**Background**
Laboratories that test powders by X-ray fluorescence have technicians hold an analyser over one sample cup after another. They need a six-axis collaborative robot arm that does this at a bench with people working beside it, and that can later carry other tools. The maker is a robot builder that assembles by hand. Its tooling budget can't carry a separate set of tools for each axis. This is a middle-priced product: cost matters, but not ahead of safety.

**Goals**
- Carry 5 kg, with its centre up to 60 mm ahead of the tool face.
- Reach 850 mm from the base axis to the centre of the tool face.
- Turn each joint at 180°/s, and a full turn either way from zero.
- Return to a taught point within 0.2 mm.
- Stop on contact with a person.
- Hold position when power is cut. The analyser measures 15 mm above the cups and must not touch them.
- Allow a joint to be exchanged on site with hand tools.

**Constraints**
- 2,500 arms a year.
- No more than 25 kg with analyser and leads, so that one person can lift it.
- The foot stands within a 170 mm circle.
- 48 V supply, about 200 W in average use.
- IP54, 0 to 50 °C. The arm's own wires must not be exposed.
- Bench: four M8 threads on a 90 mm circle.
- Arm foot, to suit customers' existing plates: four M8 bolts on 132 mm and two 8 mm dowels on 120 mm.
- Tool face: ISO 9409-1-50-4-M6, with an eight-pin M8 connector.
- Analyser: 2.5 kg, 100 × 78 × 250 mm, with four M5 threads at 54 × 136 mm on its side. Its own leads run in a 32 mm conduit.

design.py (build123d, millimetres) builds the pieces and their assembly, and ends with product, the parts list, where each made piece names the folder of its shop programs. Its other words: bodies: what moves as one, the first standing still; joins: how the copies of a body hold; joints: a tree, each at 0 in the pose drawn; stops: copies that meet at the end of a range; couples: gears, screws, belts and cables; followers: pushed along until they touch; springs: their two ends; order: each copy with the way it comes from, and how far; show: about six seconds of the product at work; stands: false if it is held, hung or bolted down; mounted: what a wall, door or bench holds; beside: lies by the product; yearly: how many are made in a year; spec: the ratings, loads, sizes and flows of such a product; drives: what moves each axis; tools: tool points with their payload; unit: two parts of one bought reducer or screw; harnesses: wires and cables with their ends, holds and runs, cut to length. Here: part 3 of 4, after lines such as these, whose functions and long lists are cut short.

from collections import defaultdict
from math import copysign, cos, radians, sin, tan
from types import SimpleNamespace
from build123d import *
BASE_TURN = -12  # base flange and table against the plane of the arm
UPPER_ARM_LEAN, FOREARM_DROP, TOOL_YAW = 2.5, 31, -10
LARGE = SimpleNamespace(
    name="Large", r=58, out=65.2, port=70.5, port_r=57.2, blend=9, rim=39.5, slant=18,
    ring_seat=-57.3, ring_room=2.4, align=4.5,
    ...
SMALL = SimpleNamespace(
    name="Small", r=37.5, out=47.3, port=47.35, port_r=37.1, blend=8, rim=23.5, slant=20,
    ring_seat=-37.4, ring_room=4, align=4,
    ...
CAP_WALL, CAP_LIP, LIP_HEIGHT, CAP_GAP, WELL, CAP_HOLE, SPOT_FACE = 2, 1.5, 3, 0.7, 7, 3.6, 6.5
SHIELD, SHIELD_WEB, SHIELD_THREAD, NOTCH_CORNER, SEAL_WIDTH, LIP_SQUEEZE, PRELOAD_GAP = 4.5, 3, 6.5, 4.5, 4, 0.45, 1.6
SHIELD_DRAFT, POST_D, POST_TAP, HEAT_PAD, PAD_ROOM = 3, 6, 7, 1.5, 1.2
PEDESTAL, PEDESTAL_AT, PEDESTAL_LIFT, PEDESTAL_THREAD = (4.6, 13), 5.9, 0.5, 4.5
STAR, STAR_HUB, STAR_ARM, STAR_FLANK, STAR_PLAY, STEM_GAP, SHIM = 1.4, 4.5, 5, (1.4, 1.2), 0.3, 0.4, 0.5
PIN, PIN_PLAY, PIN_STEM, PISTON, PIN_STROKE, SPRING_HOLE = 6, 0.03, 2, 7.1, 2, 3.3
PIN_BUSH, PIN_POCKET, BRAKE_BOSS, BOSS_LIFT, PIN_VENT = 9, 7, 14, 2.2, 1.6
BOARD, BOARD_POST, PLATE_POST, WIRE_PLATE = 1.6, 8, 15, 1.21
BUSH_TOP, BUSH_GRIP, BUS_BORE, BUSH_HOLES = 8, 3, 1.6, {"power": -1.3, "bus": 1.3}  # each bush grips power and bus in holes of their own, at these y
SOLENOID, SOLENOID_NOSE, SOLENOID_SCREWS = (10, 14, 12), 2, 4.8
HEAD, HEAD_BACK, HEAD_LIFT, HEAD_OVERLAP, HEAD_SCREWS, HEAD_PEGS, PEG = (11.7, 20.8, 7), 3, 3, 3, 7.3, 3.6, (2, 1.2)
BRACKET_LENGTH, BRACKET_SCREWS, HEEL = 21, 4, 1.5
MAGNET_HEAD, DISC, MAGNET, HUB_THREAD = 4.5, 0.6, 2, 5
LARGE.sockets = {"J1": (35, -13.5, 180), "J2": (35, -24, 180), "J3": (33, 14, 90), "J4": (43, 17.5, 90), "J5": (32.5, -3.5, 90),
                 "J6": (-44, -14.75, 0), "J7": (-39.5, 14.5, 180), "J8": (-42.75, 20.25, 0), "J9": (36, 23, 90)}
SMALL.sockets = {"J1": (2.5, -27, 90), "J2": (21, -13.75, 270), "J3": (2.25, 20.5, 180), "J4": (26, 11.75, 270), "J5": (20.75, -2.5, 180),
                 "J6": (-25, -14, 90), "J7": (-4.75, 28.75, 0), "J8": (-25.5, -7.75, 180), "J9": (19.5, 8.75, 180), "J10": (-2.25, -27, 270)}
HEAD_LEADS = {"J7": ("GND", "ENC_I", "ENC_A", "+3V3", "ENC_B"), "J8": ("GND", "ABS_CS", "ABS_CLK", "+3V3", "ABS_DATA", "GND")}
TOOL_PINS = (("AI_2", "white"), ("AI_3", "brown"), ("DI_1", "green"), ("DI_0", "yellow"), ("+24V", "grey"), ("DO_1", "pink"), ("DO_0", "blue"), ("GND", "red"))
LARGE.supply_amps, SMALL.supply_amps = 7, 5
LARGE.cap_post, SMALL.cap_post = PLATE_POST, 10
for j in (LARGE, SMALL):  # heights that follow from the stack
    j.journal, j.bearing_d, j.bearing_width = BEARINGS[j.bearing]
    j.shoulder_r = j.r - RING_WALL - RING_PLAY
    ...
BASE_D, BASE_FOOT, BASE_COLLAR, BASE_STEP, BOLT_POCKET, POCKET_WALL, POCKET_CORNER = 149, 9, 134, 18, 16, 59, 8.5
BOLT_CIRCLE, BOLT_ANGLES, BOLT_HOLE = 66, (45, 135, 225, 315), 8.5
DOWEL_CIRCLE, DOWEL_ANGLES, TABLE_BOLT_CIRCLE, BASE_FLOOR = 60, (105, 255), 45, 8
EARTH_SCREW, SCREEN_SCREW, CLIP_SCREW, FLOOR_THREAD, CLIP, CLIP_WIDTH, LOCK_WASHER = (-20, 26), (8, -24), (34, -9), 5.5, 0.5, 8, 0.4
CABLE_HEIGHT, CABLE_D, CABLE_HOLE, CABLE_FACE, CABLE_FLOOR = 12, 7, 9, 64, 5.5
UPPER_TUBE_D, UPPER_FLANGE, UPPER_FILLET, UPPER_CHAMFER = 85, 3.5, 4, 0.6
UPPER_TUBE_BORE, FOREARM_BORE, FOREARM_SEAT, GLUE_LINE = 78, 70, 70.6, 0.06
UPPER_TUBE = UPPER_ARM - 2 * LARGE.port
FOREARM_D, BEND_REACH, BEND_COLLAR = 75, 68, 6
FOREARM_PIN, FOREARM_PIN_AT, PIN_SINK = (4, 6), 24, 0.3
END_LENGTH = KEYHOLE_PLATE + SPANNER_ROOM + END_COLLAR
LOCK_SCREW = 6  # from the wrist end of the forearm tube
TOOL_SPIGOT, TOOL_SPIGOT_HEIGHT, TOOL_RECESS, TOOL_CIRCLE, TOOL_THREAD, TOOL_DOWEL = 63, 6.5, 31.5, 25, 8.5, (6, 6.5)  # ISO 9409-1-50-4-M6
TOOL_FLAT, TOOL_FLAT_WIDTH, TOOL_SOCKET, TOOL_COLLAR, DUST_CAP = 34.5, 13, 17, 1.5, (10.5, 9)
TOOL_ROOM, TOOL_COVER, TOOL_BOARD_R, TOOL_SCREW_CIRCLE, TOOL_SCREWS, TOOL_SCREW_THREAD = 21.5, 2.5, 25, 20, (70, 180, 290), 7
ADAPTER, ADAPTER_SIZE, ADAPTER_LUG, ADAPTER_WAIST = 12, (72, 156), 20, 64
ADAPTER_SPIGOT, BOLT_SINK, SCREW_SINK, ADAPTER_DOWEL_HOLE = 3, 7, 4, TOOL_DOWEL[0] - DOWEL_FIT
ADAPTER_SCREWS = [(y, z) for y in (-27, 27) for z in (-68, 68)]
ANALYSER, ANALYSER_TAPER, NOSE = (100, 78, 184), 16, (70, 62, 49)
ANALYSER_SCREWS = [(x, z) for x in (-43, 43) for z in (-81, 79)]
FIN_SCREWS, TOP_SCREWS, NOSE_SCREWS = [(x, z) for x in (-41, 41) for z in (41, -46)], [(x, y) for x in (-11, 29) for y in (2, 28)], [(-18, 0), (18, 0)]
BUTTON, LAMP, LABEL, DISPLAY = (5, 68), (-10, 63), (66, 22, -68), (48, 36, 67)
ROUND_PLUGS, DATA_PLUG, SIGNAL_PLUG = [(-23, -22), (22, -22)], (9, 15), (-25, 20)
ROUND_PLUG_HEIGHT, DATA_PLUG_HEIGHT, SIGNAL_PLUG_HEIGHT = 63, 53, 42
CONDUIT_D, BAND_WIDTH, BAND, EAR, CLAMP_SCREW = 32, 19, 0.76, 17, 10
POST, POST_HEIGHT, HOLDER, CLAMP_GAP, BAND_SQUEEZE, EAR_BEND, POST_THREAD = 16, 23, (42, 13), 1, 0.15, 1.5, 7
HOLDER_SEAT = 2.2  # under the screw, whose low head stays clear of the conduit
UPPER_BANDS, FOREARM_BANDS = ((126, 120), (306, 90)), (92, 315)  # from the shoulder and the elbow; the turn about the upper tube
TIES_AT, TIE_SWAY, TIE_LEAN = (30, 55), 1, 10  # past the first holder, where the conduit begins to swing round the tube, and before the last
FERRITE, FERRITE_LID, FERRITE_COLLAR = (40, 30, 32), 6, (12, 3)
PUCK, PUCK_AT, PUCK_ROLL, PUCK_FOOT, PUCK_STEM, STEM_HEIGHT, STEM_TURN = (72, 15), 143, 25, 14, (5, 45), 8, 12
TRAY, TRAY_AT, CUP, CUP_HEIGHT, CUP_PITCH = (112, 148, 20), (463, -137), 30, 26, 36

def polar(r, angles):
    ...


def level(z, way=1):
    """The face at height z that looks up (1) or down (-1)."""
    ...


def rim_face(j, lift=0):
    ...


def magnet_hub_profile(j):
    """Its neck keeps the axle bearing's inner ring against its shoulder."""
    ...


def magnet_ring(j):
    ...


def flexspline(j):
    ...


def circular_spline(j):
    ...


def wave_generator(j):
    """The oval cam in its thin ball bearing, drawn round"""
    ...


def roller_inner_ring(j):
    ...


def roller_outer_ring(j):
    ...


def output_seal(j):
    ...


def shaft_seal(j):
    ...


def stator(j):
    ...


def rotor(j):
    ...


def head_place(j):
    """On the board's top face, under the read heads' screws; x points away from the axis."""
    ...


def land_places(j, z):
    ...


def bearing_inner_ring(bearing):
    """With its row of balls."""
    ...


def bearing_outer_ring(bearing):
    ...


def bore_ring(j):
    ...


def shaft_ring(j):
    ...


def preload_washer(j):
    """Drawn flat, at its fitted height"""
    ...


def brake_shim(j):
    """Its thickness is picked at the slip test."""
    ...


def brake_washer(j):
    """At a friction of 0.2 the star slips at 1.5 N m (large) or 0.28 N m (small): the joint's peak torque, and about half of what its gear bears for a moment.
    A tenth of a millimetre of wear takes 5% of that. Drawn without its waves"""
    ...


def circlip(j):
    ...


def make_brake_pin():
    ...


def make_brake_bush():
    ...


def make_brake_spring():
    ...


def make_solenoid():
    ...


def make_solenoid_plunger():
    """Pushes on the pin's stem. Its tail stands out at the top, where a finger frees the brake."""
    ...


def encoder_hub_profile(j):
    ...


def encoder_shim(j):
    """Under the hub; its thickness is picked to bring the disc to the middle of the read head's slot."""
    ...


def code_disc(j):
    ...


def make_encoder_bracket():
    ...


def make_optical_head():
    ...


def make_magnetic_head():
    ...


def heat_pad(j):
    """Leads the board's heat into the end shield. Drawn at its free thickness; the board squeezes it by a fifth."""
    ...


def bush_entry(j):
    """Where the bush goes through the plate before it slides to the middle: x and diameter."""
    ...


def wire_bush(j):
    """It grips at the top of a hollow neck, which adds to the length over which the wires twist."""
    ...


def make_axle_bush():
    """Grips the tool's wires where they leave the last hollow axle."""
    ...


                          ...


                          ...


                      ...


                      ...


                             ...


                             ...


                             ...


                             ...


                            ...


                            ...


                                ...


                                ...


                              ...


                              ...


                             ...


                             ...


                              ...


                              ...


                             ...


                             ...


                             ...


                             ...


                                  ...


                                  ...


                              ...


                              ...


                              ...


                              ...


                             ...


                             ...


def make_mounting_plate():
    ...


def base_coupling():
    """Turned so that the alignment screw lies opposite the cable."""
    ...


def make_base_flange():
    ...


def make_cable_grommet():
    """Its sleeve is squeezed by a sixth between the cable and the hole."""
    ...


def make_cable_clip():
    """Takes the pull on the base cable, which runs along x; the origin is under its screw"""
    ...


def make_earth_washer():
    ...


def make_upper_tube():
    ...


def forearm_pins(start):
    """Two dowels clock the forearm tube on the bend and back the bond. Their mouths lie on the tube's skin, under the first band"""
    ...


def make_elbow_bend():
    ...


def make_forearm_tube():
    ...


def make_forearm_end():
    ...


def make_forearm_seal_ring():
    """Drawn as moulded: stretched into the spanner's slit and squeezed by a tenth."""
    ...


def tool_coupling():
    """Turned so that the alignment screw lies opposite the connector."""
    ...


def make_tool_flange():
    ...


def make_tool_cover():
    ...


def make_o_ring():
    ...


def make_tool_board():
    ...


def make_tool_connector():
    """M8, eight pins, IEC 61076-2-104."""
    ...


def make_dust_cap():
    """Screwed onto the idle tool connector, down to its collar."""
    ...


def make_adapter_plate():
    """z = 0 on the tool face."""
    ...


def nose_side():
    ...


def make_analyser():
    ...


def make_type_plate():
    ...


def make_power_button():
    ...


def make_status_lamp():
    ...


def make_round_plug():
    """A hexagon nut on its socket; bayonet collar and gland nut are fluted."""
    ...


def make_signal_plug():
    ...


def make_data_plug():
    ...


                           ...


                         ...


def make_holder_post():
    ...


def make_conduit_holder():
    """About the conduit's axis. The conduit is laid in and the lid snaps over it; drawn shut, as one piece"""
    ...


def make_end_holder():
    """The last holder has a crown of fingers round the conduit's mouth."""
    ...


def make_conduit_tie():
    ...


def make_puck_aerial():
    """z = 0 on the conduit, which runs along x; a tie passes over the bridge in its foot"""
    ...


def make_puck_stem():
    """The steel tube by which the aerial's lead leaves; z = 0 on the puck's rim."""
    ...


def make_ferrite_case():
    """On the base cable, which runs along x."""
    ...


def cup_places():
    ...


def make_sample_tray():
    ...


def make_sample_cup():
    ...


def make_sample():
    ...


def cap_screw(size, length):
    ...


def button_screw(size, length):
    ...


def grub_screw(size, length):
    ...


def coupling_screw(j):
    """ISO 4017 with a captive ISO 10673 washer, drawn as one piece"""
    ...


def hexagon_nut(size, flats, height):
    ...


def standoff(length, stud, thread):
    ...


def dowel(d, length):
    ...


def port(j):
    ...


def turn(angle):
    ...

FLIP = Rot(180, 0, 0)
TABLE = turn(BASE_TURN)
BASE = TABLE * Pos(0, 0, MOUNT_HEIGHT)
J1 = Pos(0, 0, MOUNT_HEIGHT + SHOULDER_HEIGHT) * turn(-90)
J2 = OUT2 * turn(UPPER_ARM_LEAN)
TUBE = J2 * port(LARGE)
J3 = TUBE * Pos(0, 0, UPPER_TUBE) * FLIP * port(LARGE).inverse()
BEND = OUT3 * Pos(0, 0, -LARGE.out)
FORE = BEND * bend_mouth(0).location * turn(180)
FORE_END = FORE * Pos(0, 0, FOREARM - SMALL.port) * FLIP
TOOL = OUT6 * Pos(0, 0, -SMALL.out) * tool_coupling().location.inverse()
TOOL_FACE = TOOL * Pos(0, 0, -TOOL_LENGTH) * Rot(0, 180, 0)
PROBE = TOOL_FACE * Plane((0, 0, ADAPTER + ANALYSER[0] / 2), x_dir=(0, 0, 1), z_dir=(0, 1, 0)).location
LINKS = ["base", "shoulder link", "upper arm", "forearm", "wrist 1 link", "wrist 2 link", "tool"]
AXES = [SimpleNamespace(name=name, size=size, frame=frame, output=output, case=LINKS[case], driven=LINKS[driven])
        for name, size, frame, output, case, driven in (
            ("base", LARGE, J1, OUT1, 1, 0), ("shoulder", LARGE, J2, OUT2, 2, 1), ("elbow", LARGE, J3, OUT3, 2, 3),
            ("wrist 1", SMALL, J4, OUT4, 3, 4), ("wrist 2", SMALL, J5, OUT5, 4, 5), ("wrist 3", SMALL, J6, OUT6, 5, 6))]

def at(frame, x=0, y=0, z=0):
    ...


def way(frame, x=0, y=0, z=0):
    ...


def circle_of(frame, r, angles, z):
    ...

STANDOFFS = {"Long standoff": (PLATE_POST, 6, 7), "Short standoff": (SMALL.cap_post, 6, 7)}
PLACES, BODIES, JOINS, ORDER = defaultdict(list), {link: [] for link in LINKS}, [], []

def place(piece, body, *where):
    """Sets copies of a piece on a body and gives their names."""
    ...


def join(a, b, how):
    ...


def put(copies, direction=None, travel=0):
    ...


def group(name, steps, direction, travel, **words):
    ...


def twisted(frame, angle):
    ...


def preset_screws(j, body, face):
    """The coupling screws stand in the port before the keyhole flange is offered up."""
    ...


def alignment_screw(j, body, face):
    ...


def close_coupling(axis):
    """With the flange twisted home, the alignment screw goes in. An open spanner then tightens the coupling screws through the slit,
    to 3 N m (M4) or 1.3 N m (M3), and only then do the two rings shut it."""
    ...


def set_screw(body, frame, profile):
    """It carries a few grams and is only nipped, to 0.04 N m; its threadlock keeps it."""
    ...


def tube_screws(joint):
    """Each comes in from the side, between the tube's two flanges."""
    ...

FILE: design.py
def module(axis):
    """Places one joint module without its cap, and gives the steps that build it."""
    j, frame, output, case, driven = axis.size, axis.frame, axis.output, axis.case, axis.driven
    spinning, sliding = f"{axis.name} rotor", f"{axis.name} brake pin"
    up, down, clear = way(frame, z=1), way(frame, z=-1), round(2.6 * j.r)
    own = lambda piece, body, *where: place(f"{j.name} {piece}", body, *(where or [frame]))
    height = lambda z: frame * Pos(0, 0, z)
    pin_at = lambda z: frame * turn(j.pin_angle) * Pos(j.pin_circle, 0, z)
    head_at = frame * head_place(j)

    axis.housing, axis.stator, seal = own("housing", case), own("stator", case), own("shaft seal", case, height(j.gear_seat))
    shaft, axis.rotor, axis.cam = own("rotor shaft", spinning), own("rotor", spinning), own("wave generator", spinning)
    rear = own("ball bearing inner ring", spinning, height(j.rear_bearing)) + own("ball bearing outer ring", case, height(j.rear_bearing))
    front = own("ball bearing inner ring", spinning, height(j.front_bearing)) + own("ball bearing outer ring", driven, height(j.front_bearing))
    axis.shield = own("end shield", case)
    shield_screws = place("Shield screw", case, *circle_of(frame, j.shield_circle, j.shield_angles, j.shield_top))
    axis.flexspline, outer_ring, lip = own("flexspline", case), own("crossed roller outer ring", case), own("output seal", case, height(j.gear_seat - j.gear_grip))
    axis.spline = own("circular spline", driven, output)
    gear = axis.flexspline + outer_ring + lip + own("crossed roller inner ring", driven, output) + axis.spline + axis.cam
    gear_screws = own("gear screw", case, *[p * FLIP for p in circle_of(frame, j.gear_circle, j.gear_angles, j.gear_seat - j.gear_grip)])
    flange, axis.axle, preload = own("output flange", driven, output), own("hollow axle", driven), own("preload washer", driven, height(j.front_bearing - PRELOAD_GAP))
    flange_screws = own("flange screw", driven, *[p * FLIP for p in circle_of(output, j.flange_circle, j.gear_angles, j.gear_face - j.flange_grip)])
    keeper = own("bore snap ring", case, height(j.bore_ring_seat))
    clips = own("shaft snap ring", spinning, height(j.shaft_ring_seat)) + own("circlip", spinning, height(j.circlip_seat))
    linings = own("friction washer", spinning, height(j.star - j.friction), height(j.star + STAR))
    axis.star, shim = own("brake star", f"{axis.name} brake star", height(j.star) * turn(j.pin_angle + 45)), own("brake shim", spinning, height(j.washer_seat - SHIM))
    washer, axis.lining = own("brake wave washer", spinning, height(j.washer_seat)), linings[:1]
    axis.pocket = pin_at(j.shield_top + BOSS_LIFT - PIN_POCKET)
    pin_bush, axis.spring, axis.pin = place("Brake bush", case, axis.pocket), place("Brake spring", case, axis.pocket), place("Brake pin", sliding, axis.pocket)
    axis.solenoid, axis.plunger = place("Brake solenoid", case, pin_at(j.board_top)), place("Solenoid plunger", f"{axis.name} plunger", pin_at(j.board_top))
    pads = own("heat pad", case, *[frame * land for land in land_places(j, j.board - PAD_ROOM)])
    axis.board, bracket = own("drive board", case, height(j.board)), place("Encoder bracket", case, head_at)
    solenoid_screws = place("Solenoid screw", case, *[p * FLIP for p in circle_of(pin_at(j.board), SOLENOID_SCREWS, (90, 270), 0)])
    bracket_screws = place("Bracket screw", case, *circle_of(head_at * Pos(PEDESTAL_AT, 0), BRACKET_SCREWS, (90, 270), HEAD_LIFT))
    posts = place("Long standoff", case, *circle_of(frame, j.post_circle, j.posts, j.board_top))
    axis.tie_post = place("Short standoff", case, *circle_of(frame, j.post_circle, [j.tie_post], j.board_top))
    steady = own("axle bearing inner ring", driven, height(j.axle_seat)) + own("axle bearing outer ring", spinning, height(j.axle_seat))
    open_side = frame * turn(j.head_angle)  # the housing's rim is low here, and a key reaches the set screws
    hub_shim = own("encoder shim", spinning, height(j.hub_step))
    disc_hub, disc = own("encoder hub", spinning, open_side), own("encoder disc", spinning)
    magnet_hub, magnet = own("magnet hub", driven, open_side), own("encoder magnet ring", driven)
    axis.optical, axis.magnetic = place("Motor encoder head", case, head_at), place("Output encoder head", case, head_at)
    head_screws = place("Encoder screw", case, *circle_of(head_at, HEAD_SCREWS, (90, 270), HEAD_LIFT + HEAD[2] + MAGNET_HEAD))
    axis.plate, axis.bush = own("wire plate", case, height(j.plate)), own("wire bush", case, height(j.plate))
    cap_posts = place("Long standoff" if j is LARGE else "Short standoff", case, *circle_of(frame, j.post_circle, j.tall_posts, j.plate + WIRE_PLATE))

    for a, b, how in ((axis.stator, axis.housing, "glue"), (seal, axis.housing, "press"), (axis.rotor, shaft, "glue"), (axis.cam, shaft, "press"),
                      (rear[:1] + front[:1], shaft, "press"), (lip, outer_ring, "press"), (axis.axle, flange, "glue"), (clips, shaft, "snap"),
                      (pin_bush, axis.shield, "press"), (pads, axis.shield, "glue"), (disc, disc_hub, "glue"), (magnet, magnet_hub, "glue"),
                      (keeper, axis.shield, "snap"), (axis.bush, axis.plate, "snap")):
        join(a, b, how)
    # The rear bearing is locked into the shield first; a sleeve on its inner ring then presses both onto the shaft.
    shield_unit = group(f"{axis.name} end shield", [put(axis.shield), put(pin_bush + pads, up, 20), put(rear, down, 20), put(keeper, down, 20)], up, clear)
    return [
        put(axis.housing), put(seal, down, clear), put(axis.stator, up, clear),
        *group(f"{axis.name} rotor", [put(shaft), put(axis.rotor, up, clear), *shield_unit, put(clips[:1], up, clear)], up, clear), put(shield_screws, up, clear),
        put(gear, down, clear), put(gear_screws, down, clear), put(front, down, 20),
        *group(f"{axis.name} output", [put(flange), put(axis.axle, up, 30), put(preload, up, clear)], down, clear), put(flange_screws, down, 40),
        *[put(layer, up, clear) for layer in (shim, washer, linings[:1], axis.star, linings[1:], clips[1:])],
        put(axis.spring, up, clear), put(axis.pin, up, clear),
        *group(f"{axis.name} board", [put(axis.board), put(axis.solenoid + axis.plunger, up, 20), put(solenoid_screws, down, 20)], up, clear),
        put(posts + axis.tie_post, up, clear), put(steady, up, clear), put(hub_shim, up, clear),
        *group(f"{axis.name} code wheel", [put(disc_hub), put(disc, up, 10)], up, clear), set_screw(spinning, open_side, encoder_hub_profile(j)),
        *group(f"{axis.name} magnet wheel", [put(magnet_hub), put(magnet, up, 10)], up, clear), set_screw(driven, open_side, magnet_hub_profile(j)),
        {"group": f"{axis.name} read heads", "steps": [put(bracket), put(axis.optical, up, 10), put(axis.magnetic, up, 10), put(head_screws, up, 20)]},
        {"put": [f"@{axis.name} read heads"], "path": [way(head_at, x=HEAD_OVERLAP + 0.5), way(frame, z=clear)]}, put(bracket_screws, up, clear),
        put(axis.plate, up, clear), put(cap_posts, up, clear),
    ]


def close_bush(axis):
    return {"put": axis.bush, "path": [way(axis.frame, x=bush_entry(axis.size)[0]), way(axis.frame, z=10)]}


def close_cap(axis):
    j, frame, up = axis.size, axis.frame, way(axis.frame, z=1)
    axis.cap, gasket = place(f"{j.name} cap", axis.case, frame), place(f"{j.name} cap gasket", axis.case, frame * rim_face(j).location)
    screws = place("Cap screw", axis.case, *[frame * turn(a) * Pos(j.post_circle, 0, seat + CAP_WALL) for a, seat in j.cap_seats.items()])
    join(gasket, axis.cap, "glue")
    return [*group(f"{axis.name} cap", [put(axis.cap), put(gasket, way(frame, z=-1), 20)], up, 60), put(screws, up, 30)]


def conduit_support(name, body, piece, tube_d, frame, kind="Conduit holder"):
    """Band, post and holder; gives the holder, its place and the steps."""
    foot, out = frame * Pos(tube_d / 2, 0, 0), way(frame, x=1)
    eye = foot * Pos(POST_HEIGHT + HOLDER[0] / 2, 0, 0)
    strap, post, holder = place(piece, body, frame), place("Holder post", body, foot), place(kind, body, eye)
    screw = place("Band screw", body, foot * Pos(CLAMP_SCREW, -POST / 2 - CLAMP_GAP - BAND, 0) * Rot(90, 0, 0))
    nut = place("Band nut", body, foot * Pos(CLAMP_SCREW, POST / 2 + BAND, 0) * Rot(-90, 0, 0))
    fixing = place("Holder screw", body, foot * Pos(POST_HEIGHT + HOLDER_SEAT, 0, 0) * Rot(0, 90, 0))
    steps = [put(post, out, 40), put(screw, way(frame, y=-1), 30), put(nut, way(frame, y=1), 15), put(holder, out, 30), put(fixing, out, 60)]
    return SimpleNamespace(name=name, band=strap, holder=holder[0], eye=eye, steps=steps)


base, shoulder, elbow, wrist1, wrist2, wrist3 = AXES
ABOVE = [0, 0, 1]

# base and the two joints above it
mount, base_flange = place("Mounting plate", "base", TABLE), place("Base flange", "base", BASE)
dowels = place("Base dowel", "base", *circle_of(TABLE, DOWEL_CIRCLE, DOWEL_ANGLES, 0))
GROMMET = BASE * Pos(CABLE_FACE, 0, CABLE_HEIGHT) * Rot(0, 90, 0)
EARTH, SCREEN, CLIP_FOOT = (BASE * Pos(*screw, BASE_FLOOR) for screw in (EARTH_SCREW, SCREEN_SCREW, CLIP_SCREW))
grommet, clip = place("Cable grommet", "base", GROMMET), place("Cable clip", "base", CLIP_FOOT)
earth = place("Earth screw", "base", EARTH * Pos(0, 0, LOCK_WASHER), SCREEN * Pos(0, 0, LOCK_WASHER))
join(dowels, mount, "press")
join(grommet, base_flange, "press")
ORDER += [put(mount), put(dowels, ABOVE, 30), put(base_flange, ABOVE, 30),
          put(place("Base bolt", "base", *circle_of(BASE, BOLT_CIRCLE, BOLT_ANGLES, BASE_FOOT)), ABOVE, 50),
          put(grommet, way(BASE, x=1), 30), put(clip, ABOVE, 30), put(place("Clip screw", "base", CLIP_FOOT * Pos(0, 0, 2 * CLIP)), ABOVE, 30),
          put(place("Earth washer", "base", EARTH, SCREEN), ABOVE, 30), put(earth, ABOVE, 30),
          preset_screws(LARGE, "base", BASE * base_coupling().location),
          *group("base joint", [*module(base), preset_screws(LARGE, base.case, J1 * port(LARGE))], ABOVE, 30, **twisted(J1, -LARGE.twist)), *close_coupling(base),
          close_bush(base), *group("shoulder joint", [*module(shoulder), close_bush(shoulder)], way(J2, z=1), 30, **twisted(J2, -LARGE.twist)), *close_coupling(shoulder)]

# upper arm and elbow
upper_tube = place("Upper tube", "upper arm", TUBE)
ORDER += [put(upper_tube, way(TUBE, z=1), 20), alignment_screw(LARGE, "upper arm", J2 * port(LARGE)), *tube_screws(J2),
          *group("elbow joint", [*module(elbow), close_bush(elbow)], way(TUBE, z=1), 20), alignment_screw(LARGE, "upper arm", J3 * port(LARGE)), *tube_screws(J3)]

# forearm and wrist
SUPPORTS = [conduit_support(f"upper arm {k + 1}", "upper arm", "Upper arm band", UPPER_TUBE_D, TUBE * Pos(0, 0, z - LARGE.port) * turn(-angle) * FLIP)
            for k, (z, angle) in enumerate(UPPER_BANDS)]
SUPPORTS += [conduit_support(f"forearm {k + 1}", "forearm", "Forearm band", FOREARM_D, FORE * Pos(0, 0, z) * turn(90) * FLIP, kind)
             for k, (z, kind) in enumerate(zip(FOREARM_BANDS, ("Conduit holder", "End holder")))]
bend, forearm_tube = place("Elbow bend", "forearm", BEND), place("Forearm tube", "forearm", FORE * Pos(0, 0, BEND_REACH))
forearm_end, end_ring = place("Forearm end", "forearm", FORE_END), place("Forearm seal ring", "forearm", FORE_END)
forearm_dowels = place("Forearm dowel", "forearm", *[FORE * mouth.offset(-PIN_SINK - FOREARM_PIN[1]).location for mouth in forearm_pins(level(BEND_REACH))])
lock_screw = place("Lock screw", "forearm", FORE_END * Pos(-FOREARM_D / 2, 0, END_LENGTH + LOCK_SCREW) * Rot(0, -90, 0))
join(bend + forearm_end, forearm_tube, "glue")
join(forearm_dowels, bend, "press")
join(end_ring, forearm_end, "snap")  # it is stretched into its groove
ORDER += [*group("forearm", [put(bend), put(forearm_tube, way(FORE, z=1), 50), put(forearm_dowels[:1], way(FORE, x=1), 20), put(forearm_dowels[1:], way(FORE, x=-1), 20),
                             put(forearm_end, way(FORE, z=1), 40), put(lock_screw, way(FORE, x=-1), 20), preset_screws(LARGE, "forearm", BEND)],
                 way(J3, z=-1), 30, **twisted(J3, LARGE.twist)), *close_coupling(elbow)]
for axis, closing in ((wrist1, [alignment_screw(SMALL, "forearm", FORE_END), {"put": end_ring, "in_place": "opened"}]),
                      (wrist2, close_coupling(wrist1)), (wrist3, close_coupling(wrist2))):
    face = axis.frame * port(SMALL)
    ORDER += group(f"{axis.name} joint", [*module(axis), close_bush(axis), preset_screws(SMALL, axis.case, face)], way(face, z=-1), 30, **twisted(face, SMALL.twist)) + closing

# tool flange
TOOL_BOARD = TOOL * Pos(0, 0, TOOL_COVER - TOOL_ROOM)
tool_flange, cover = place("Tool flange", "tool", TOOL), place("Tool cover", "tool", TOOL * Pos(0, 0, -TOOL_ROOM))
o_ring, tool_board = place("Tool O-ring", "tool", TOOL * Pos(0, 0, -TOOL_ROOM - 4)), place("Tool board", "tool", TOOL_BOARD)
CONNECTOR_SEAT = TOOL * Pos(TOOL_FLAT, 0, -TOOL_SOCKET) * Rot(0, 90, 0)
tool_connector, dust_cap = place("Tool connector", "tool", CONNECTOR_SEAT), place("Dust cap", "tool", CONNECTOR_SEAT * Pos(0, 0, TOOL_COLLAR))
tool_screws = place("Tool board screw", "tool", *circle_of(TOOL_BOARD, TOOL_SCREW_CIRCLE, TOOL_SCREWS, BOARD))
INWARD, OUTWARD = way(TOOL, z=1), way(TOOL, z=-1)
AXLE_MOUTH = TOOL * Pos(0, 0, -SMALL.pilot) * turn(180)
axle_bush = place("Axle bush", "tool", AXLE_MOUTH)
join(axle_bush, wrist3.axle, "press")

ORDER += [put(axle_bush, OUTWARD, 10)]
ORDER += group("tool flange", [put(tool_flange), *group("tool cover", [put(cover), put(o_ring, OUTWARD, 15)], INWARD, 40), put(tool_connector, way(TOOL, x=1), 20),
                               put(dust_cap, way(TOOL, x=1), 20), put(tool_board, INWARD, 40), put(tool_screws, INWARD, 40),
                               preset_screws(SMALL, "tool", TOOL * tool_coupling().location)], OUTWARD, 30, **twisted(TOOL, SMALL.twist)) + close_coupling(wrist3)
for axis in AXES:
    ORDER += close_cap(axis)

# adapter and analyser
FRONT, LID = PROBE * Plane.XZ.offset(ANALYSER[1] / 2).location, PROBE * Pos(0, 0, ANALYSER[2] / 2)
adapter, tool_dowel = place("Adapter plate", "tool", TOOL_FACE), place("Adapter dowel", "tool", TOOL_FACE * Pos(-TOOL_CIRCLE, 0, -5))
analyser = place("Analyser", "tool", PROBE)
type_plate = place("Type plate", "tool", FRONT * Pos(0, LABEL[2]))
lenses = place("Analyser button", "tool", FRONT * Pos(*BUTTON)) + place("Analyser lens", "tool", FRONT * Pos(*LAMP))
lid_screws = place("Analyser lid screw", "tool", *[FRONT * Pos(x, z, -4.5) for x, z in ANALYSER_SCREWS])
lid_screws += place("Analyser fin screw", "tool", *[FRONT * Pos(x, z, -2) for x, z in FIN_SCREWS])
top_screws = place("Analyser panel screw", "tool", *[LID * Pos(*p) for p in TOP_SCREWS])
nose_screws = place("Analyser panel screw", "tool", *[PROBE * nose_side().location * Pos(*p) for p in NOSE_SCREWS])
plugs = [*place("Round plug", "tool", *[LID * Pos(*p) for p in ROUND_PLUGS]), *place("Data plug", "tool", LID * Pos(*DATA_PLUG)),
         *place("Signal plug", "tool", LID * Pos(*SIGNAL_PLUG))]
join(tool_dowel, adapter, "press")
join(type_plate, analyser, "glue")
join(lenses + plugs, analyser, "press")  # the lenses come with the analyser, and the plugs lock by their collars
ORDER += [*group("adapter", [put(adapter), put(tool_dowel, INWARD, 20)], OUTWARD, 20),
          put(place("Adapter screw", "tool", *circle_of(TOOL_FACE, TOOL_CIRCLE, BOLT_ANGLES, ADAPTER - BOLT_SINK)), OUTWARD, 30),
          *group("analyser", [put(analyser), put(type_plate + lenses + lid_screws, way(FRONT, z=1), 30), put(top_screws, ABOVE, 20),
                              put(nose_screws, INWARD, 20)], OUTWARD, 20),
          put(place("Analyser screw", "tool", *[TOOL_FACE * Pos(x, y, SCREW_SINK) * FLIP for x, y in ADAPTER_SCREWS]), INWARD, 22), put(plugs, ABOVE, 20)]

# dress pack, ferrites, samples
for support, tube in zip(SUPPORTS, (upper_tube, upper_tube, forearm_tube, forearm_tube)):
    join(support.band, tube, "clamp")
    ORDER += [{"put": support.band, "in_place": "opened"}, *support.steps]
PUCK_PLACE = SUPPORTS[2].eye * turn(PUCK_ROLL) * Pos(CONDUIT_D / 2, 0, FOREARM_BANDS[0] - PUCK_AT) * Rot(0, 90, 0)
PUCK_RIM = PUCK_PLACE * turn(STEM_TURN) * Pos(PUCK[0] / 2, 0, STEM_HEIGHT) * Rot(0, 90, 0)
puck, puck_stem = place("Puck aerial", "forearm", PUCK_PLACE), place("Puck stem", "forearm", PUCK_RIM)
ties = [*place("Conduit tie", "upper arm", SUPPORTS[0].eye * Pos(0, -TIE_SWAY, -TIES_AT[0]) * turn(90) * Rot(0, TIE_LEAN, 0)),
        *place("Conduit tie", "forearm", SUPPORTS[3].eye * Pos(0, 0, TIES_AT[1]) * turn(90))]
ORDER += [put(puck + puck_stem, way(PUCK_PLACE, z=1), 30), {"put": ties, "in_place": "tied"}]
FERRITES = [Pos(131, -6, FERRITE[2] / 2), Pos(185, -54, FERRITE[2] / 2) * turn(-70)]
ferrites = place("Ferrite case", "base", *FERRITES)
TRAY_PLACE = Pos(*TRAY_AT) * TABLE
tray, cup_seats = place("Sample tray", "base", TRAY_PLACE), [TRAY_PLACE * Pos(x, y, 1.5) for x, y in cup_places()]
cups = place("Sample cup", "base", *cup_seats)
samples = [place(f"{colour} sample", "base", seat)[0] for colour, seat in zip("Red Pale Grey Red Pale Pale Red Grey Red Grey Grey Grey".split(), cup_seats)]
join(cups, tray, "rests")
JOINS += [[sample, cup, "rests"] for sample, cup in zip(samples, cups)]
ORDER += [put(ferrites, ABOVE, 40), put(tray, way(TABLE, y=-1), 150), put(cups, ABOVE, 25), put(samples, ABOVE, 10)]

# ================================================================ wiring
# 48 V, 6 A (12 A for a second): from the control box, whose outlet trips above that, by the base cable, then from board to board through plugs and
#   wires that bear it, two wires and two 6 A contacts to a pole. It feeds the motors' bridges (J5: 10 A and 14 at peak on 15 A contacts, or 2 A and 3.6 on 6 A).
#   Each wrist drive branches off through its own 4 A fuse, and the tool through 1 A. At a stop the drives brake first; the box then cuts the 48 V,
#   and every brake pin rises.
# 12 V, 0.25 A: made on each drive board and switched by its second processor, for the gate drivers and, through a 0.5 A fuse, the brake solenoid (J6).
# 3.3 V, 0.12 A: both processors, the bus, both read heads (J7, J8) and the winding's thermistor (J9).
# 0, 12 or 24 V, 0.6 A: made on the tool board and limited by its electronic fuse, for the M8 connector.
# The RS-485 bus is a twisted pair from end to end: in a screen of its own in the base cable, and as a harness of its own from board to board.
# The bushes are closed with each axis at the controller's zero, the middle of its travel, so the wires twist one turn each way. Between bush and axle mouth
#   alone that is 2920 degrees a metre in the large joints and 3660 in the small ones, which only wires as thin as these bear.
# The analyser has its own supply and data cables, in the conduit.
HARNESSES = []
LARGE.leads = {"Motor": 70, "Thermistor": 60, "Brake": 24, "Motor encoder": 24, "Output encoder": 30}
SMALL.leads = {"Motor": 52, "Thermistor": 50, "Brake": 20, "Motor encoder": 24, "Output encoder": 40}
CUT_LENGTHS = {
    "Base to shoulder, power": (34, 182, 47), "Base to shoulder, bus": (46, 182, 56),
    "Shoulder to elbow, power": (34, 130, 146, 130, 34), "Shoulder to elbow, bus": (46, 130, 146, 130, 46),
    "Elbow to wrist 1, power": (47, 552, 27), "Elbow to wrist 1, bus": (56, 552, 32),
    "Wrist 1 to wrist 2, power": (38, 137, 27), "Wrist 1 to wrist 2, bus": (44, 132, 32),
    "Wrist 2 to wrist 3, power": (38, 137, 27), "Wrist 2 to wrist 3, bus": (44, 132, 32),
    "Wrist 3 to tool, power": (46, 102, 50), "Wrist 3 to tool, bus": (44, 102, 50),
    **{f"{unit} leads, {axis.name}": (length,) for axis in AXES for unit, length in axis.size.leads.items()},
    "Tool connector leads": (65,), "Base cable": (45, 79, 73, 28, 12, 50, 22, 152, 48, 146, 56),
    "Analyser dress pack": (672, 186, 452, 65, 158, 160, 100, 132, 124, 110, 130),
}


def harness(name, ends, holds, runs, **words):
    """Writes each run's cut lengths in between its ends and holds."""
    lengths = iter(CUT_LENGTHS[name])
    for run in runs:
        via = run["via"] if isinstance(run, dict) else run
        via[:] = [item for k, stop in enumerate(via) for item in ([stop, next(lengths)] if isinstance(stop, str) and k < len(via) - 1 else [stop])]
    HARNESSES.append({"name": name, "ends": ends, "holds": holds, "runs": runs, **words})


def socket(board, ref, **words):
    return {"board": board[0], "ref": ref, **words}


def by_axle(axis, power="J1", **words):
    """Power and bus, each from its socket over the wire plate, through its hole in the split bush and down its own side of the hollow axle."""
    j, frame, top = axis.size, axis.frame, axis.size.plate + BUSH_TOP
    return {line: SimpleNamespace(end=socket(axis.board, ref, **words), tail=[at(frame, j.sockets[ref][0] / 2, j.sockets[ref][1] / 2, top + 4)],
                                  hold={"by": axis.bush[0], "at": at(frame, 0, y, top - BUSH_GRIP / 2), "along": way(frame, z=1), "after": axis.bush[0]},
                                  points=[at(axis.output, 0, copysign(j.axle_bore / 2 - 1.2, y), z) for z in (0, 2 - j.out - j.pilot)])
            for (line, y), ref in zip(BUSH_HOLES.items(), (power, "J3"))}


def by_port(axis, **words):
    """Power and bus, each from its socket to a tie on the post beside the board's notch, down through the notch and out of the side port."""
    j, frame = axis.size, axis.frame
    (x, y), notch = polar(j.post_circle, [j.tie_post])[0], j.board_notch[0] + 5.5
    return {line: SimpleNamespace(end=socket(axis.board, ref, **words), tail=[],
                                  hold={"tie": axis.tie_post[0], "at": at(frame, x + 3 + aside, y + 4.5, j.board_top + 6), "along": way(frame, z=1), **words},
                                  points=[at(frame, notch + aside, 4 - j.board_notch[1], j.board), at(frame, j.r - 4 + aside, -3, 10 + aside)])
            for (line, aside), ref in zip(BUSH_HOLES.items(), ("J2", "J4"))}


def link(name, a, b, net, size, amps, laid_with, between=(), tapes=None, strands=2, **words):
    """A power harness with `strands` wires to a pole, and the twisted bus pair. Both are laid in one joint module on the bench. Their free ends are fed
    through the next port as that is offered up, and are plugged and tied under the open cap; a joint comes off again by pulling these two plugs."""
    poles = [("GND", f"{size} black", amps / strands), (net, f"{size} red", amps / strands)]
    lines = {"power": (poles * strands if strands > 1 else poles[::-1], {}, words),
             "bus": ([("BUS_A", "AWG26 white", 0.05), ("BUS_B", "AWG26 black", 0.05)], TWISTED, TWISTED)}
    for line, (pins, tails, trunk) in lines.items():
        start, end, holds = a[line], b[line], tapes[line] if tapes else {}
        harness(f"{name}, {line}", {"from": start.end, "to": end.end}, {"in": start.hold, "out": end.hold, **holds},
                [{"via": ["from", *start.tail, "in"], **tails}, {"via": ["in", *start.points, *between, *holds, *end.points[::-1], "out"], **trunk},
                 {"via": ["out", *end.tail, "to"], **tails}], after=laid_with.plate[0],
                wires=[[signal, f"from.{k + 1}", f"to.{k + 1}", f"{kind} flex PTFE", load] for k, (signal, kind, load) in enumerate(pins)])


def leads(unit, axis, piece, end, ref, points, wires, after):
    """The wires that a bought unit comes with, and their plug on the drive board. wires: net, pin, kind, amps."""
    harness(f"{unit} leads, {axis.name}", {"unit": {"on": piece[0], "by": "lead", **end}, "board": socket(axis.board, ref)}, {}, [["unit", *points, "board"]],
            wires=[[net, f"unit.{k + 1}", f"board.{pin}", kind, amps] for k, (net, pin, kind, amps) in enumerate(wires)], after=after)


TWISTED = {"cover": "twisted"}
TUBE_TAPES = {line: {name: {"by": "tape", "on": upper_tube[0], "at": at(TUBE, UPPER_TUBE_BORE / 2 - 2, 3 * y, z), "along": way(TUBE, z=1), "after": upper_tube[0]}
                     for name, z in (("tube foot", 70), ("tube head", UPPER_TUBE - 70))} for line, y in BUSH_HOLES.items()}
# The tool's tails are long enough to be plugged with its flange held off.
tail = lambda side: [at(TOOL, 7, 3 * side, -12), at(TOOL, 10, 12 * side, -10), at(TOOL, 2, 15 * side, -10), at(TOOL, -1, 6 * side, -13)]
to_tool = {line: SimpleNamespace(end=socket(tool_board, ref), tail=tail(side), points=[],
                                 hold={"by": axle_bush[0], "at": at(AXLE_MOUTH, 0, y, 1), "along": OUTWARD, "after": axle_bush[0]})
           for (line, y), ref, side in zip(BUSH_HOLES.items(), ("J1", "J2"), (1, -1))}
from_wrist1, from_wrist2, from_wrist3 = by_axle(wrist1), by_axle(wrist2), by_axle(wrist3, power="J10")
for lead in from_wrist3.values():
    lead.points.pop()
for threaded in (from_wrist1, from_wrist2, to_tool):  # these power housings are too wide for the small axle, and go on at the bench
    threaded["power"].end["fitted_in_place"] = True
link("Base to shoulder", by_port(base, after="@shoulder joint"), by_axle(shoulder), "+48V", "AWG24", 6, shoulder)
link("Shoulder to elbow", by_port(shoulder), by_port(elbow, after="@elbow joint"), "+48V", "AWG24", 6, shoulder, tapes=TUBE_TAPES, **TWISTED)
link("Elbow to wrist 1", by_axle(elbow), by_port(wrist1, after="@wrist 1 joint"), "+48V>+48V_IN", "AWG24", 4.6, elbow,
     [at(BEND, 15, 0, -40), at(FORE, z=BEND_REACH), at(FORE_END, z=10)], cover="braid")
link("Wrist 1 to wrist 2", from_wrist1, by_port(wrist2, after="@wrist 2 joint"), "+48V_IN", "0.14 mm2", 3.2, wrist1)
link("Wrist 2 to wrist 3", from_wrist2, by_port(wrist3, after="@wrist 3 joint"), "+48V_IN", "0.14 mm2", 1.8, wrist2)
link("Wrist 3 to tool", from_wrist3, to_tool, "+48V_TOOL>+48V", "AWG26", 0.4, wrist3, strands=1)

for axis in AXES:
    j, frame, fixed = axis.size, axis.frame, axis.tie_post[0]
    size, amps = ("AWG16", 10) if j is LARGE else ("AWG22", 2)
    x, y, head = j.board_notch[0] + 2.5, j.board_notch[1] - 3, frame * head_place(j)
    winding = lambda across: {"at": at(frame, (j.gap_r + j.stator_r) / 2, across, j.stack[1] + j.winding), "out": way(frame, 0.8, 0, 0.6), "row": way(frame, y=1)}
    leads("Motor", axis, axis.stator, winding(0), "J5", [at(frame, x, 1, j.board), at(frame, x, 1, j.board_top + 16)],
          [(f"PHASE_{phase}", k + 1, f"{size} {colour} PTFE", amps) for k, (phase, colour) in enumerate(zip("UVW", ("blue", "green", "yellow")))], fixed)
    leads("Thermistor", axis, axis.stator, winding(y - 1), "J9", [at(frame, x + 1, y, j.board), at(frame, x + 1, y, j.board_top + 10)],
          [("T_MOTOR", 1, "AWG30 white PTFE", 0.01), ("GND", 2, "AWG30 white PTFE", 0.01)], fixed)
    leads("Brake", axis, axis.solenoid, {"at": at(frame * turn(j.pin_angle), j.pin_circle + 1, -3.5, j.board_top + SOLENOID[2]), "out": way(frame, z=1)}, "J6", [],
          [("+12V_BRAKE", 1, "AWG28 red PTFE", 0.13), ("BRAKE", 3, "AWG28 black PTFE", 0.13)], fixed)
    round_post = [at(head, 6.5, 5, 12), at(head, 4.5, 12, 12), at(frame, 5.5 - j.post_circle, 0, j.board_top + 11)] * (j is SMALL)
    for unit, piece, ref, z, points in (("Motor encoder", axis.optical, "J7", HEAD[2] - 2, []), ("Output encoder", axis.magnetic, "J8", HEAD[2] + MAGNET_HEAD / 2, round_post)):
        leads(unit, axis, piece, {"at": at(head, HEAD_BACK, 0, HEAD_LIFT + z), "out": way(head, x=1), "row": way(head, y=1), "pitch": 0.8}, ref, points,
              [(net, k + 1, f"AWG30 {colour} PTFE", 0.03) for k, (net, colour) in enumerate(zip(HEAD_LEADS[ref], ("black", "white", "blue", "red", "yellow", "black")))],
              axis.plate[0])

# The connector is screwed in with its leads loose. Their ends stand well above the flange's rim, where the housing goes on and is plugged into the board;
# as the board is lowered, the slack folds into the room beside it.
FOLD = [at(TOOL, 22, 8, -16), at(TOOL, 19, 12, -12), at(TOOL, 21, 0, -10), at(TOOL, 21, -9, -13)]
harness("Tool connector leads",
        {"connector": {"on": tool_connector[0], "by": "lead", "at": at(TOOL, TOOL_FLAT - 6, 0, -TOOL_SOCKET), "out": way(TOOL, x=-1), "row": way(TOOL, y=1), "pitch": 0.8},
         "board": socket(tool_board, "J3", fitted_in_place=True)}, {}, [["connector", *FOLD, "board"]], after=tool_connector[0],
        wires=[[net, f"connector.{k + 1}", f"board.{k + 1}", f"AWG28 {colour} PTFE", 0.01 if net.startswith(("AI", "DI")) else 0.6] for k, (net, colour) in enumerate(TOOL_PINS)])

to_base = by_axle(base, after="@base joint")  # its plugs pass the axle one after the other as the joint is lowered
to_base["power"].end["fitted_in_place"] = True  # at the bench, once the cable is through its grommet
TABLE_HOLE = Pos(182, 14, 0)
# Net, end, size, colour and amps. The drain wire of both screens is sleeved, and has a screw of its own beside the jacket's end.
BASE_CORES = [*[(net, f"power.{k + 1}", "0.34 mm2", colour, 3) for k, (net, colour) in enumerate(2 * (("GND", "black"), ("+48V", "red")))],
              ("BUS_A", "bus.1", "0.14 mm2", "white", 0.05), ("BUS_B", "bus.2", "0.14 mm2", "black", 0.05),
              ("PE", "earth.1", "0.75 mm2", "green-yellow", 0), ("SCREEN", "screen.1", "0.34 mm2", "grey", 0)]
# The base cable goes on through the table to the control box, 6 m in all
harness("Base cable",
        {"control box": {"by": "open", "at": at(FERRITES[1], 45, 0, 0), "out": way(FERRITES[1], x=-1)},
         "jacket": {"by": "strip", "at": at(BASE, CLIP_SCREW[0] - 12, 0, CABLE_HEIGHT), "along": way(BASE, x=1)},
         "earth": {"on": earth[0], "by": "ring M3", "at": at(EARTH), "out": way(BASE, 0.6, -0.8, 0), "row": ABOVE},
         "screen": {"on": earth[1], "by": "ring M3", "at": at(SCREEN), "out": way(BASE, y=1), "row": ABOVE}, **{line: lead.end for line, lead in to_base.items()}},
        {"grommet": {"by": grommet[0], "at": at(GROMMET, z=-2), "along": way(BASE, x=1)},
         "clip": {"by": clip[0], "at": at(BASE, CLIP_SCREW[0], 0, CABLE_HEIGHT), "along": way(BASE, x=1)},
         **{f"ferrite {k + 1}": {"by": ferrites[k], "at": at(where), "along": way(where, x=1)} for k, where in enumerate(FERRITES)},
         **{f"{line} grip": lead.hold for line, lead in to_base.items()}},
        [["control box", "ferrite 2", "ferrite 1", "grommet", "clip", "jacket"], ["jacket", "earth"], ["jacket", "screen"],
         *[{"via": via, **words} for (line, lead), words in zip(to_base.items(), ({}, TWISTED))
           for via in (["jacket", *lead.points[::-1], f"{line} grip"], [f"{line} grip", *lead.tail, line])]],
        cables=[{"kind": "4x0.34 + 1x0.75 + 2x0.14 twisted pair in foil, grey screened flex cable with drain wire", "d": CABLE_D, "from": "control box", "to": "jacket",
                 "cores": [[net, str(k + 1), str(k + 1), f"{colour} {size}", amps] for k, (net, _, size, colour, amps) in enumerate(BASE_CORES)]}],
        wires=[[net, f"jacket.{k + 1}", end, f"{size} {colour} flex PTFE", amps] for k, (net, end, size, colour, amps) in enumerate(BASE_CORES)], after=earth[0])

PLUG_TOPS = [(*ROUND_PLUGS[0], ROUND_PLUG_HEIGHT), (*ROUND_PLUGS[1], ROUND_PLUG_HEIGHT), (*DATA_PLUG, DATA_PLUG_HEIGHT), (*SIGNAL_PLUG, SIGNAL_PLUG_HEIGHT)]
LEADS = {"supply": "2x0.5 black robot cable", "interlock": "4x0.25 black robot cable", "data": "black USB robot cable", "trigger": "2x0.25 black robot cable"}
# The dress pack is cut for the cell's work over the sample tray and can't follow the axes' two turns; CELL_LIMITS keep the arm inside it.
harness("Analyser dress pack",
        {"cabinet": {"by": "open", "at": at(TABLE_HOLE, z=4), "out": [-0.2, 0.2, 0.96]},
         "aerial": {"on": puck_stem[0], "by": "lead", "at": at(PUCK_RIM, z=PUCK_STEM[1]), "out": way(PUCK_RIM, z=1)},
         **{name: {"on": analyser[0], "drawn": plug, "by": "M12 4", "at": at(LID, *top), "out": ABOVE, "keyed": "by shell and keyway"}
            for name, plug, top in zip(LEADS, plugs, PLUG_TOPS)}},
        {**{s.name: {"by": s.holder, "at": at(s.eye), "along": way(s.eye, z=-1)} for s in SUPPORTS},
         "puck": {"tie": puck[0], "at": at(PUCK_PLACE, PUCK_FOOT, 0, -CONDUIT_D / 2), "along": way(PUCK_PLACE, x=1)},
         "fan": {"at": at(LID, -62, 24, 134), "along": way(LID, 0.85, -0.5, 0)}},
        [{"via": ["cabinet", [148, 45, 100], [63, 95, 155], [-40, 80, 125], [-98, 0, 88], [-94, -62, 110], "upper arm 1", "upper arm 2",
                  [-126, -98, 531], [-118, -55, 587], [-70, -18, 623], [-10, -4, 618], "forearm 1", "puck", "forearm 2"], "cover": "conduit 24"},
         {"via": ["forearm 2", [330, -8, 431], [364, -34, 445], "fan"], "cover": "tape"}, *[["fan", name] for name in LEADS], ["aerial", "forearm 2"]],
        cables=[*[{"kind": kind, "d": 4.5, "from": "cabinet", "to": name, "amps": 1.7 if name == "supply" else 0.1} for name, kind in LEADS.items()],
                {"kind": "black flex coax", "d": 1.8, "from": "cabinet", "to": "aerial", "amps": 0}])

# ================================================================ motion
# The output encoder reads one turn; each drive keeps the count of turns in its flash, and after a move without power the operator confirms it.
AXIS_TRAVEL = 360
FROM_ZERO = (-BASE_TURN, 90 + UPPER_ARM_LEAN, -90 - UPPER_ARM_LEAN - FOREARM_DROP, -FOREARM_DROP, 90 + TOOL_YAW, -90)
# The safety limits that this cell sets in the controller, from this pose. Inside them every analyser lead keeps 20 mm of slack or more, and the wrist stays
# 20 degrees of elbow short of the shoulder. Without the dress pack the elbow still needs limits of -30 and 285
CELL_LIMITS = {"base": (-30, 35), "shoulder": (-12, 15), "elbow": (-10, 30), "wrist 1": (-45, 10), "wrist 2": (-15, 60), "wrist 3": (-5, 35)}
JOINTS = [{"name": axis.name, "type": "hinge", "on": LINKS[k], "moves": LINKS[k + 1], "at": at(axis.frame), "axis": way(axis.frame, z=1),
           "range": [-AXIS_TRAVEL - FROM_ZERO[k], AXIS_TRAVEL - FROM_ZERO[k]]} for k, axis in enumerate(AXES)]
JOINTS += [{"name": f"{axis.name} rotor", "type": "hinge", "on": axis.case, "moves": f"{axis.name} rotor", "at": at(axis.frame), "axis": way(axis.frame, z=1)} for axis in AXES]
# Each star is a friction clutch: it turns with the rotor, and slips when the pin stops it at speed.
JOINTS += [{"name": f"{axis.name} brake star", "type": "hinge", "on": f"{axis.name} rotor", "moves": f"{axis.name} brake star", "at": at(axis.frame),
            "axis": way(axis.frame, z=1), "holds_by": axis.lining + axis.star} for axis in AXES]
# The arm stands under power: each solenoid holds its pin down, and the spring lifts it into the star when the 48 V goes.
JOINTS += [{"name": f"{axis.name} {name}", "type": "slide", "on": axis.case, "moves": f"{axis.name} {name}", "at": at(axis.pocket),
            "axis": way(axis.frame, z=1), "range": [0, PIN_STROKE], **words}
           for axis in AXES for name, words in (("plunger", {"holds_by": axis.solenoid + axis.plunger}), ("brake pin", {}))]


def pose(seconds, *angles):
    return {"move": {axis.name: angle for axis, angle in zip(AXES, angles)}, "seconds": seconds}


def copies(piece, shape):
    return [where * shape for where in PLACES[piece]]


if __name__ == "__main__":
    assembly = Compound(children=[
        *copies("Large housing", make_large_housing()),  # Large housing
        *copies("Large cap", make_large_cap()),  # Large cap
        *copies("Large cap gasket", make_large_cap_gasket()),  # Large cap gasket
        *copies("Large slide ring", make_large_slide_ring()),  # Large slide ring
        *copies("Large flat ring", make_large_flat_ring()),  # Large flat ring
        *copies("Large output flange", make_large_output_flange()),  # Large output flange
        *copies("Large hollow axle", make_large_hollow_axle()),  # Large hollow axle
        *copies("Large magnet hub", make_large_magnet_hub()),  # Large magnet hub
        *copies("Large rotor shaft", make_large_rotor_shaft()),  # Large rotor shaft
        *copies("Large end shield", make_large_end_shield()),  # Large end shield
        *copies("Large brake star", make_large_brake_star()),  # Large brake star
        *copies("Large friction washer", make_large_friction_washer()),  # Large friction washer
        *copies("Large encoder hub", make_large_encoder_hub()),  # Large encoder hub
        *copies("Large drive board", make_large_drive_board()),  # Large drive board
        *copies("Large wire plate", make_large_wire_plate()),  # Large wire plate
        *copies("Large flexspline", flexspline(LARGE)),  # Large flexspline
        *copies("Large circular spline", circular_spline(LARGE)),  # Large circular spline
        *copies("Large wave generator", wave_generator(LARGE)),  # Large wave generator
        *copies("Large crossed roller inner ring", roller_inner_ring(LARGE)),  # Large crossed roller inner ring
        *copies("Large crossed roller outer ring", roller_outer_ring(LARGE)),  # Large crossed roller outer ring
        *copies("Large output seal", output_seal(LARGE)),  # Large output seal
        *copies("Large stator", stator(LARGE)),  # Large stator
        *copies("Large rotor", rotor(LARGE)),  # Large rotor
        *copies("Large shaft seal", shaft_seal(LARGE)),  # Large shaft seal
        *copies("Large ball bearing inner ring", bearing_inner_ring(LARGE.bearing)),  # Large ball bearing inner ring
        *copies("Large ball bearing outer ring", bearing_outer_ring(LARGE.bearing)),  # Large ball bearing outer ring
        *copies("Large axle bearing inner ring", bearing_inner_ring(LARGE.axle_bearing)),  # Large axle bearing inner ring
        *copies("Large axle bearing outer ring", bearing_outer_ring(LARGE.axle_bearing)),  # Large axle bearing outer ring
        *copies("Large preload washer", preload_washer(LARGE)),  # Large preload washer
        *copies("Large brake wave washer", brake_washer(LARGE)),  # Large brake wave washer
        *copies("Large brake shim", brake_shim(LARGE)),  # Large brake shim
        *copies("Large encoder shim", encoder_shim(LARGE)),  # Large encoder shim
        *copies("Large circlip", circlip(LARGE)),  # Large circlip
        *copies("Large bore snap ring", bore_ring(LARGE)),  # Large bore snap ring
        *copies("Large shaft snap ring", shaft_ring(LARGE)),  # Large shaft snap ring
        *copies("Large encoder disc", code_disc(LARGE)),  # Large encoder disc
        *copies("Large encoder magnet ring", magnet_ring(LARGE)),  # Large encoder magnet ring
        *copies("Large wire bush", wire_bush(LARGE)),  # Large wire bush
        *copies("Large heat pad", heat_pad(LARGE)),  # Large heat pad
        *copies("Large alignment screw", button_screw(3, LARGE.align_screw)),  # Large alignment screw
        *copies("Large coupling screw", coupling_screw(LARGE)),  # Large coupling screw
        *copies("Large gear screw", cap_screw(LARGE.coupling, LARGE.gear_screw)),  # Large gear screw
        *copies("Large flange screw", cap_screw(LARGE.coupling, LARGE.flange_screw)),  # Large flange screw
        *copies("Small housing", make_small_housing()),  # Small housing
        *copies("Small cap", make_small_cap()),  # Small cap
        *copies("Small cap gasket", make_small_cap_gasket()),  # Small cap gasket
        *copies("Small slide ring", make_small_slide_ring()),  # Small slide ring
        *copies("Small flat ring", make_small_flat_ring()),  # Small flat ring
        *copies("Small output flange", make_small_output_flange()),  # Small output flange
        *copies("Small hollow axle", make_small_hollow_axle()),  # Small hollow axle
        *copies("Small magnet hub", make_small_magnet_hub()),  # Small magnet hub
        *copies("Small rotor shaft", make_small_rotor_shaft()),  # Small rotor shaft
        *copies("Small end shield", make_small_end_shield()),  # Small end shield
        *copies("Small brake star", make_small_brake_star()),  # Small brake star
        *copies("Small friction washer", make_small_friction_washer()),  # Small friction washer
        *copies("Small encoder hub", make_small_encoder_hub()),  # Small encoder hub
        *copies("Small drive board", make_small_drive_board()),  # Small drive board
        *copies("Small wire plate", make_small_wire_plate()),  # Small wire plate
        *copies("Small flexspline", flexspline(SMALL)),  # Small flexspline
        *copies("Small circular spline", circular_spline(SMALL)),  # Small circular spline
        *copies("Small wave generator", wave_generator(SMALL)),  # Small wave generator
        *copies("Small crossed roller inner ring", roller_inner_ring(SMALL)),  # Small crossed roller inner ring
        *copies("Small crossed roller outer ring", roller_outer_ring(SMALL)),  # Small crossed roller outer ring
        *copies("Small output seal", output_seal(SMALL)),  # Small output seal
        *copies("Small stator", stator(SMALL)),  # Small stator
        *copies("Small rotor", rotor(SMALL)),  # Small rotor
        *copies("Small shaft seal", shaft_seal(SMALL)),  # Small shaft seal
        *copies("Small ball bearing inner ring", bearing_inner_ring(SMALL.bearing)),  # Small ball bearing inner ring
        *copies("Small ball bearing outer ring", bearing_outer_ring(SMALL.bearing)),  # Small ball bearing outer ring
        *copies("Small axle bearing inner ring", bearing_inner_ring(SMALL.axle_bearing)),  # Small axle bearing inner ring
        *copies("Small axle bearing outer ring", bearing_outer_ring(SMALL.axle_bearing)),  # Small axle bearing outer ring
        *copies("Small preload washer", preload_washer(SMALL)),  # Small preload washer
        *copies("Small brake wave washer", brake_washer(SMALL)),  # Small brake wave washer
        *copies("Small brake shim", brake_shim(SMALL)),  # Small brake shim
        *copies("Small encoder shim", encoder_shim(SMALL)),  # Small encoder shim
        *copies("Small circlip", circlip(SMALL)),  # Small circlip
        *copies("Small bore snap ring", bore_ring(SMALL)),  # Small bore snap ring
        *copies("Small shaft snap ring", shaft_ring(SMALL)),  # Small shaft snap ring
        *copies("Small encoder disc", code_disc(SMALL)),  # Small encoder disc
        *copies("Small encoder magnet ring", magnet_ring(SMALL)),  # Small encoder magnet ring
        *copies("Small wire bush", wire_bush(SMALL)),  # Small wire bush
        *copies("Small heat pad", heat_pad(SMALL)),  # Small heat pad
        *copies("Small alignment screw", button_screw(3, SMALL.align_screw)),  # Small alignment screw
        *copies("Small coupling screw", coupling_screw(SMALL)),  # Small coupling screw
        *copies("Small gear screw", cap_screw(SMALL.coupling, SMALL.gear_screw)),  # Small gear screw
        *copies("Small flange screw", cap_screw(SMALL.coupling, SMALL.flange_screw)),  # Small flange screw
        *copies("Brake pin", make_brake_pin()),  # Brake pin
        *copies("Brake bush", make_brake_bush()),  # Brake bush
        *copies("Brake spring", make_brake_spring()),  # Brake spring
        *copies("Encoder bracket", make_encoder_bracket()),  # Encoder bracket
        *copies("Mounting plate", make_mounting_plate()),  # Mounting plate
        *copies("Base flange", make_base_flange()),  # Base flange
        *copies("Upper tube", make_upper_tube()),  # Upper tube
        *copies("Elbow bend", make_elbow_bend()),  # Elbow bend
        *copies("Forearm tube", make_forearm_tube()),  # Forearm tube
        *copies("Forearm end", make_forearm_end()),  # Forearm end
        *copies("Forearm seal ring", make_forearm_seal_ring()),  # Forearm seal ring
        *copies("Forearm dowel", dowel(*FOREARM_PIN)),  # Forearm dowel
        *copies("Tool flange", make_tool_flange()),  # Tool flange
        *copies("Tool cover", make_tool_cover()),  # Tool cover
        *copies("Tool board", make_tool_board()),  # Tool board
        *copies("Adapter plate", make_adapter_plate()),  # Adapter plate
        *copies("Upper arm band", make_upper_arm_band()),  # Upper arm band
        *copies("Forearm band", make_forearm_band()),  # Forearm band
        *copies("Holder post", make_holder_post()),  # Holder post
        *copies("Brake solenoid", make_solenoid()),  # Brake solenoid
        *copies("Solenoid plunger", make_solenoid_plunger()),  # Solenoid plunger
        *copies("Motor encoder head", make_optical_head()),  # Motor encoder head
        *copies("Output encoder head", make_magnetic_head()),  # Output encoder head
        *copies("Long standoff", standoff(*STANDOFFS["Long standoff"])),  # Long standoff
        *copies("Short standoff", standoff(*STANDOFFS["Short standoff"])),  # Short standoff
        *copies("Shield screw", cap_screw(3, 10)),  # Shield screw
        *copies("Solenoid screw", cap_screw(2, 4)),  # Solenoid screw
        *copies("Bracket screw", cap_screw(2, 6)),  # Bracket screw
        *copies("Encoder screw", cap_screw(2, 14)),  # Encoder screw
        *copies("Hub screw", grub_screw(2, 3)),  # Hub screw
        *copies("Lock screw", button_screw(3, 6)),  # Lock screw
        *copies("Tube screw", cap_screw(4, 12)),  # Tube screw
        *copies("Clip screw", cap_screw(3, 5)),  # Clip screw
        *copies("Tool board screw", cap_screw(3, 10)),  # Tool board screw
        *copies("Adapter screw", cap_screw(6, 12)),  # Adapter screw
        *copies("Analyser screw", cap_screw(5, 16)),  # Analyser screw
        *copies("Holder screw", button_screw(4, 8)),  # Holder screw
        *copies("Cap screw", button_screw(3, 8)),  # Cap screw
        *copies("Base bolt", cap_screw(8, 20)),  # Base bolt
        *copies("Base dowel", dowel(8, 18)),  # Base dowel
        *copies("Earth screw", cap_screw(3, 5)),  # Earth screw
        *copies("Tool O-ring", make_o_ring()),  # Tool O-ring
        *copies("Adapter dowel", dowel(6, 12)),  # Adapter dowel
        *copies("Analyser lid screw", cap_screw(4, 12)),  # Analyser lid screw
        *copies("Analyser fin screw", cap_screw(2, 4)),  # Analyser fin screw
        *copies("Analyser panel screw", button_screw(3, 6)),  # Analyser panel screw
        *copies("Band screw", cap_screw(6, 25)),  # Band screw
        *copies("Band nut", hexagon_nut(6, 10, 5.2)),  # Band nut
        *copies("Earth washer", make_earth_washer()),  # Earth washer
        *copies("Cable clip", make_cable_clip()),  # Cable clip
        *copies("Cable grommet", make_cable_grommet()),  # Cable grommet
        *copies("Axle bush", make_axle_bush()),  # Axle bush
        *copies("Tool connector", make_tool_connector()),  # Tool connector
        *copies("Dust cap", make_dust_cap()),  # Dust cap
        *copies("Analyser", make_analyser()),  # Analyser
        *copies("Type plate", make_type_plate()),  # Type plate

        *copies("Analyser button", make_power_button()),  # Analyser button
        *copies("Analyser lens", make_status_lamp()),  # Analyser lens
        *copies("Round plug", make_round_plug()),  # Round plug
        *copies("Signal plug", make_signal_plug()),  # Signal plug
        *copies("Data plug", make_data_plug()),  # Data plug
        *copies("Conduit holder", make_conduit_holder()),  # Conduit holder
        *copies("End holder", make_end_holder()),  # End holder
        *copies("Conduit tie", make_conduit_tie()),  # Conduit tie
        *copies("Puck aerial", make_puck_aerial()),  # Puck aerial
        *copies("Puck stem", make_puck_stem()),  # Puck stem
        *copies("Ferrite case", make_ferrite_case()),  # Ferrite case
        *copies("Sample tray", make_sample_tray()),  # Sample tray
        *copies("Sample cup", make_sample_cup()),  # Sample cup
        *copies("Red sample", make_sample()),  # Red sample
        *copies("Grey sample", make_sample()),  # Grey sample
        *copies("Pale sample", make_sample()),  # Pale sample
    ])
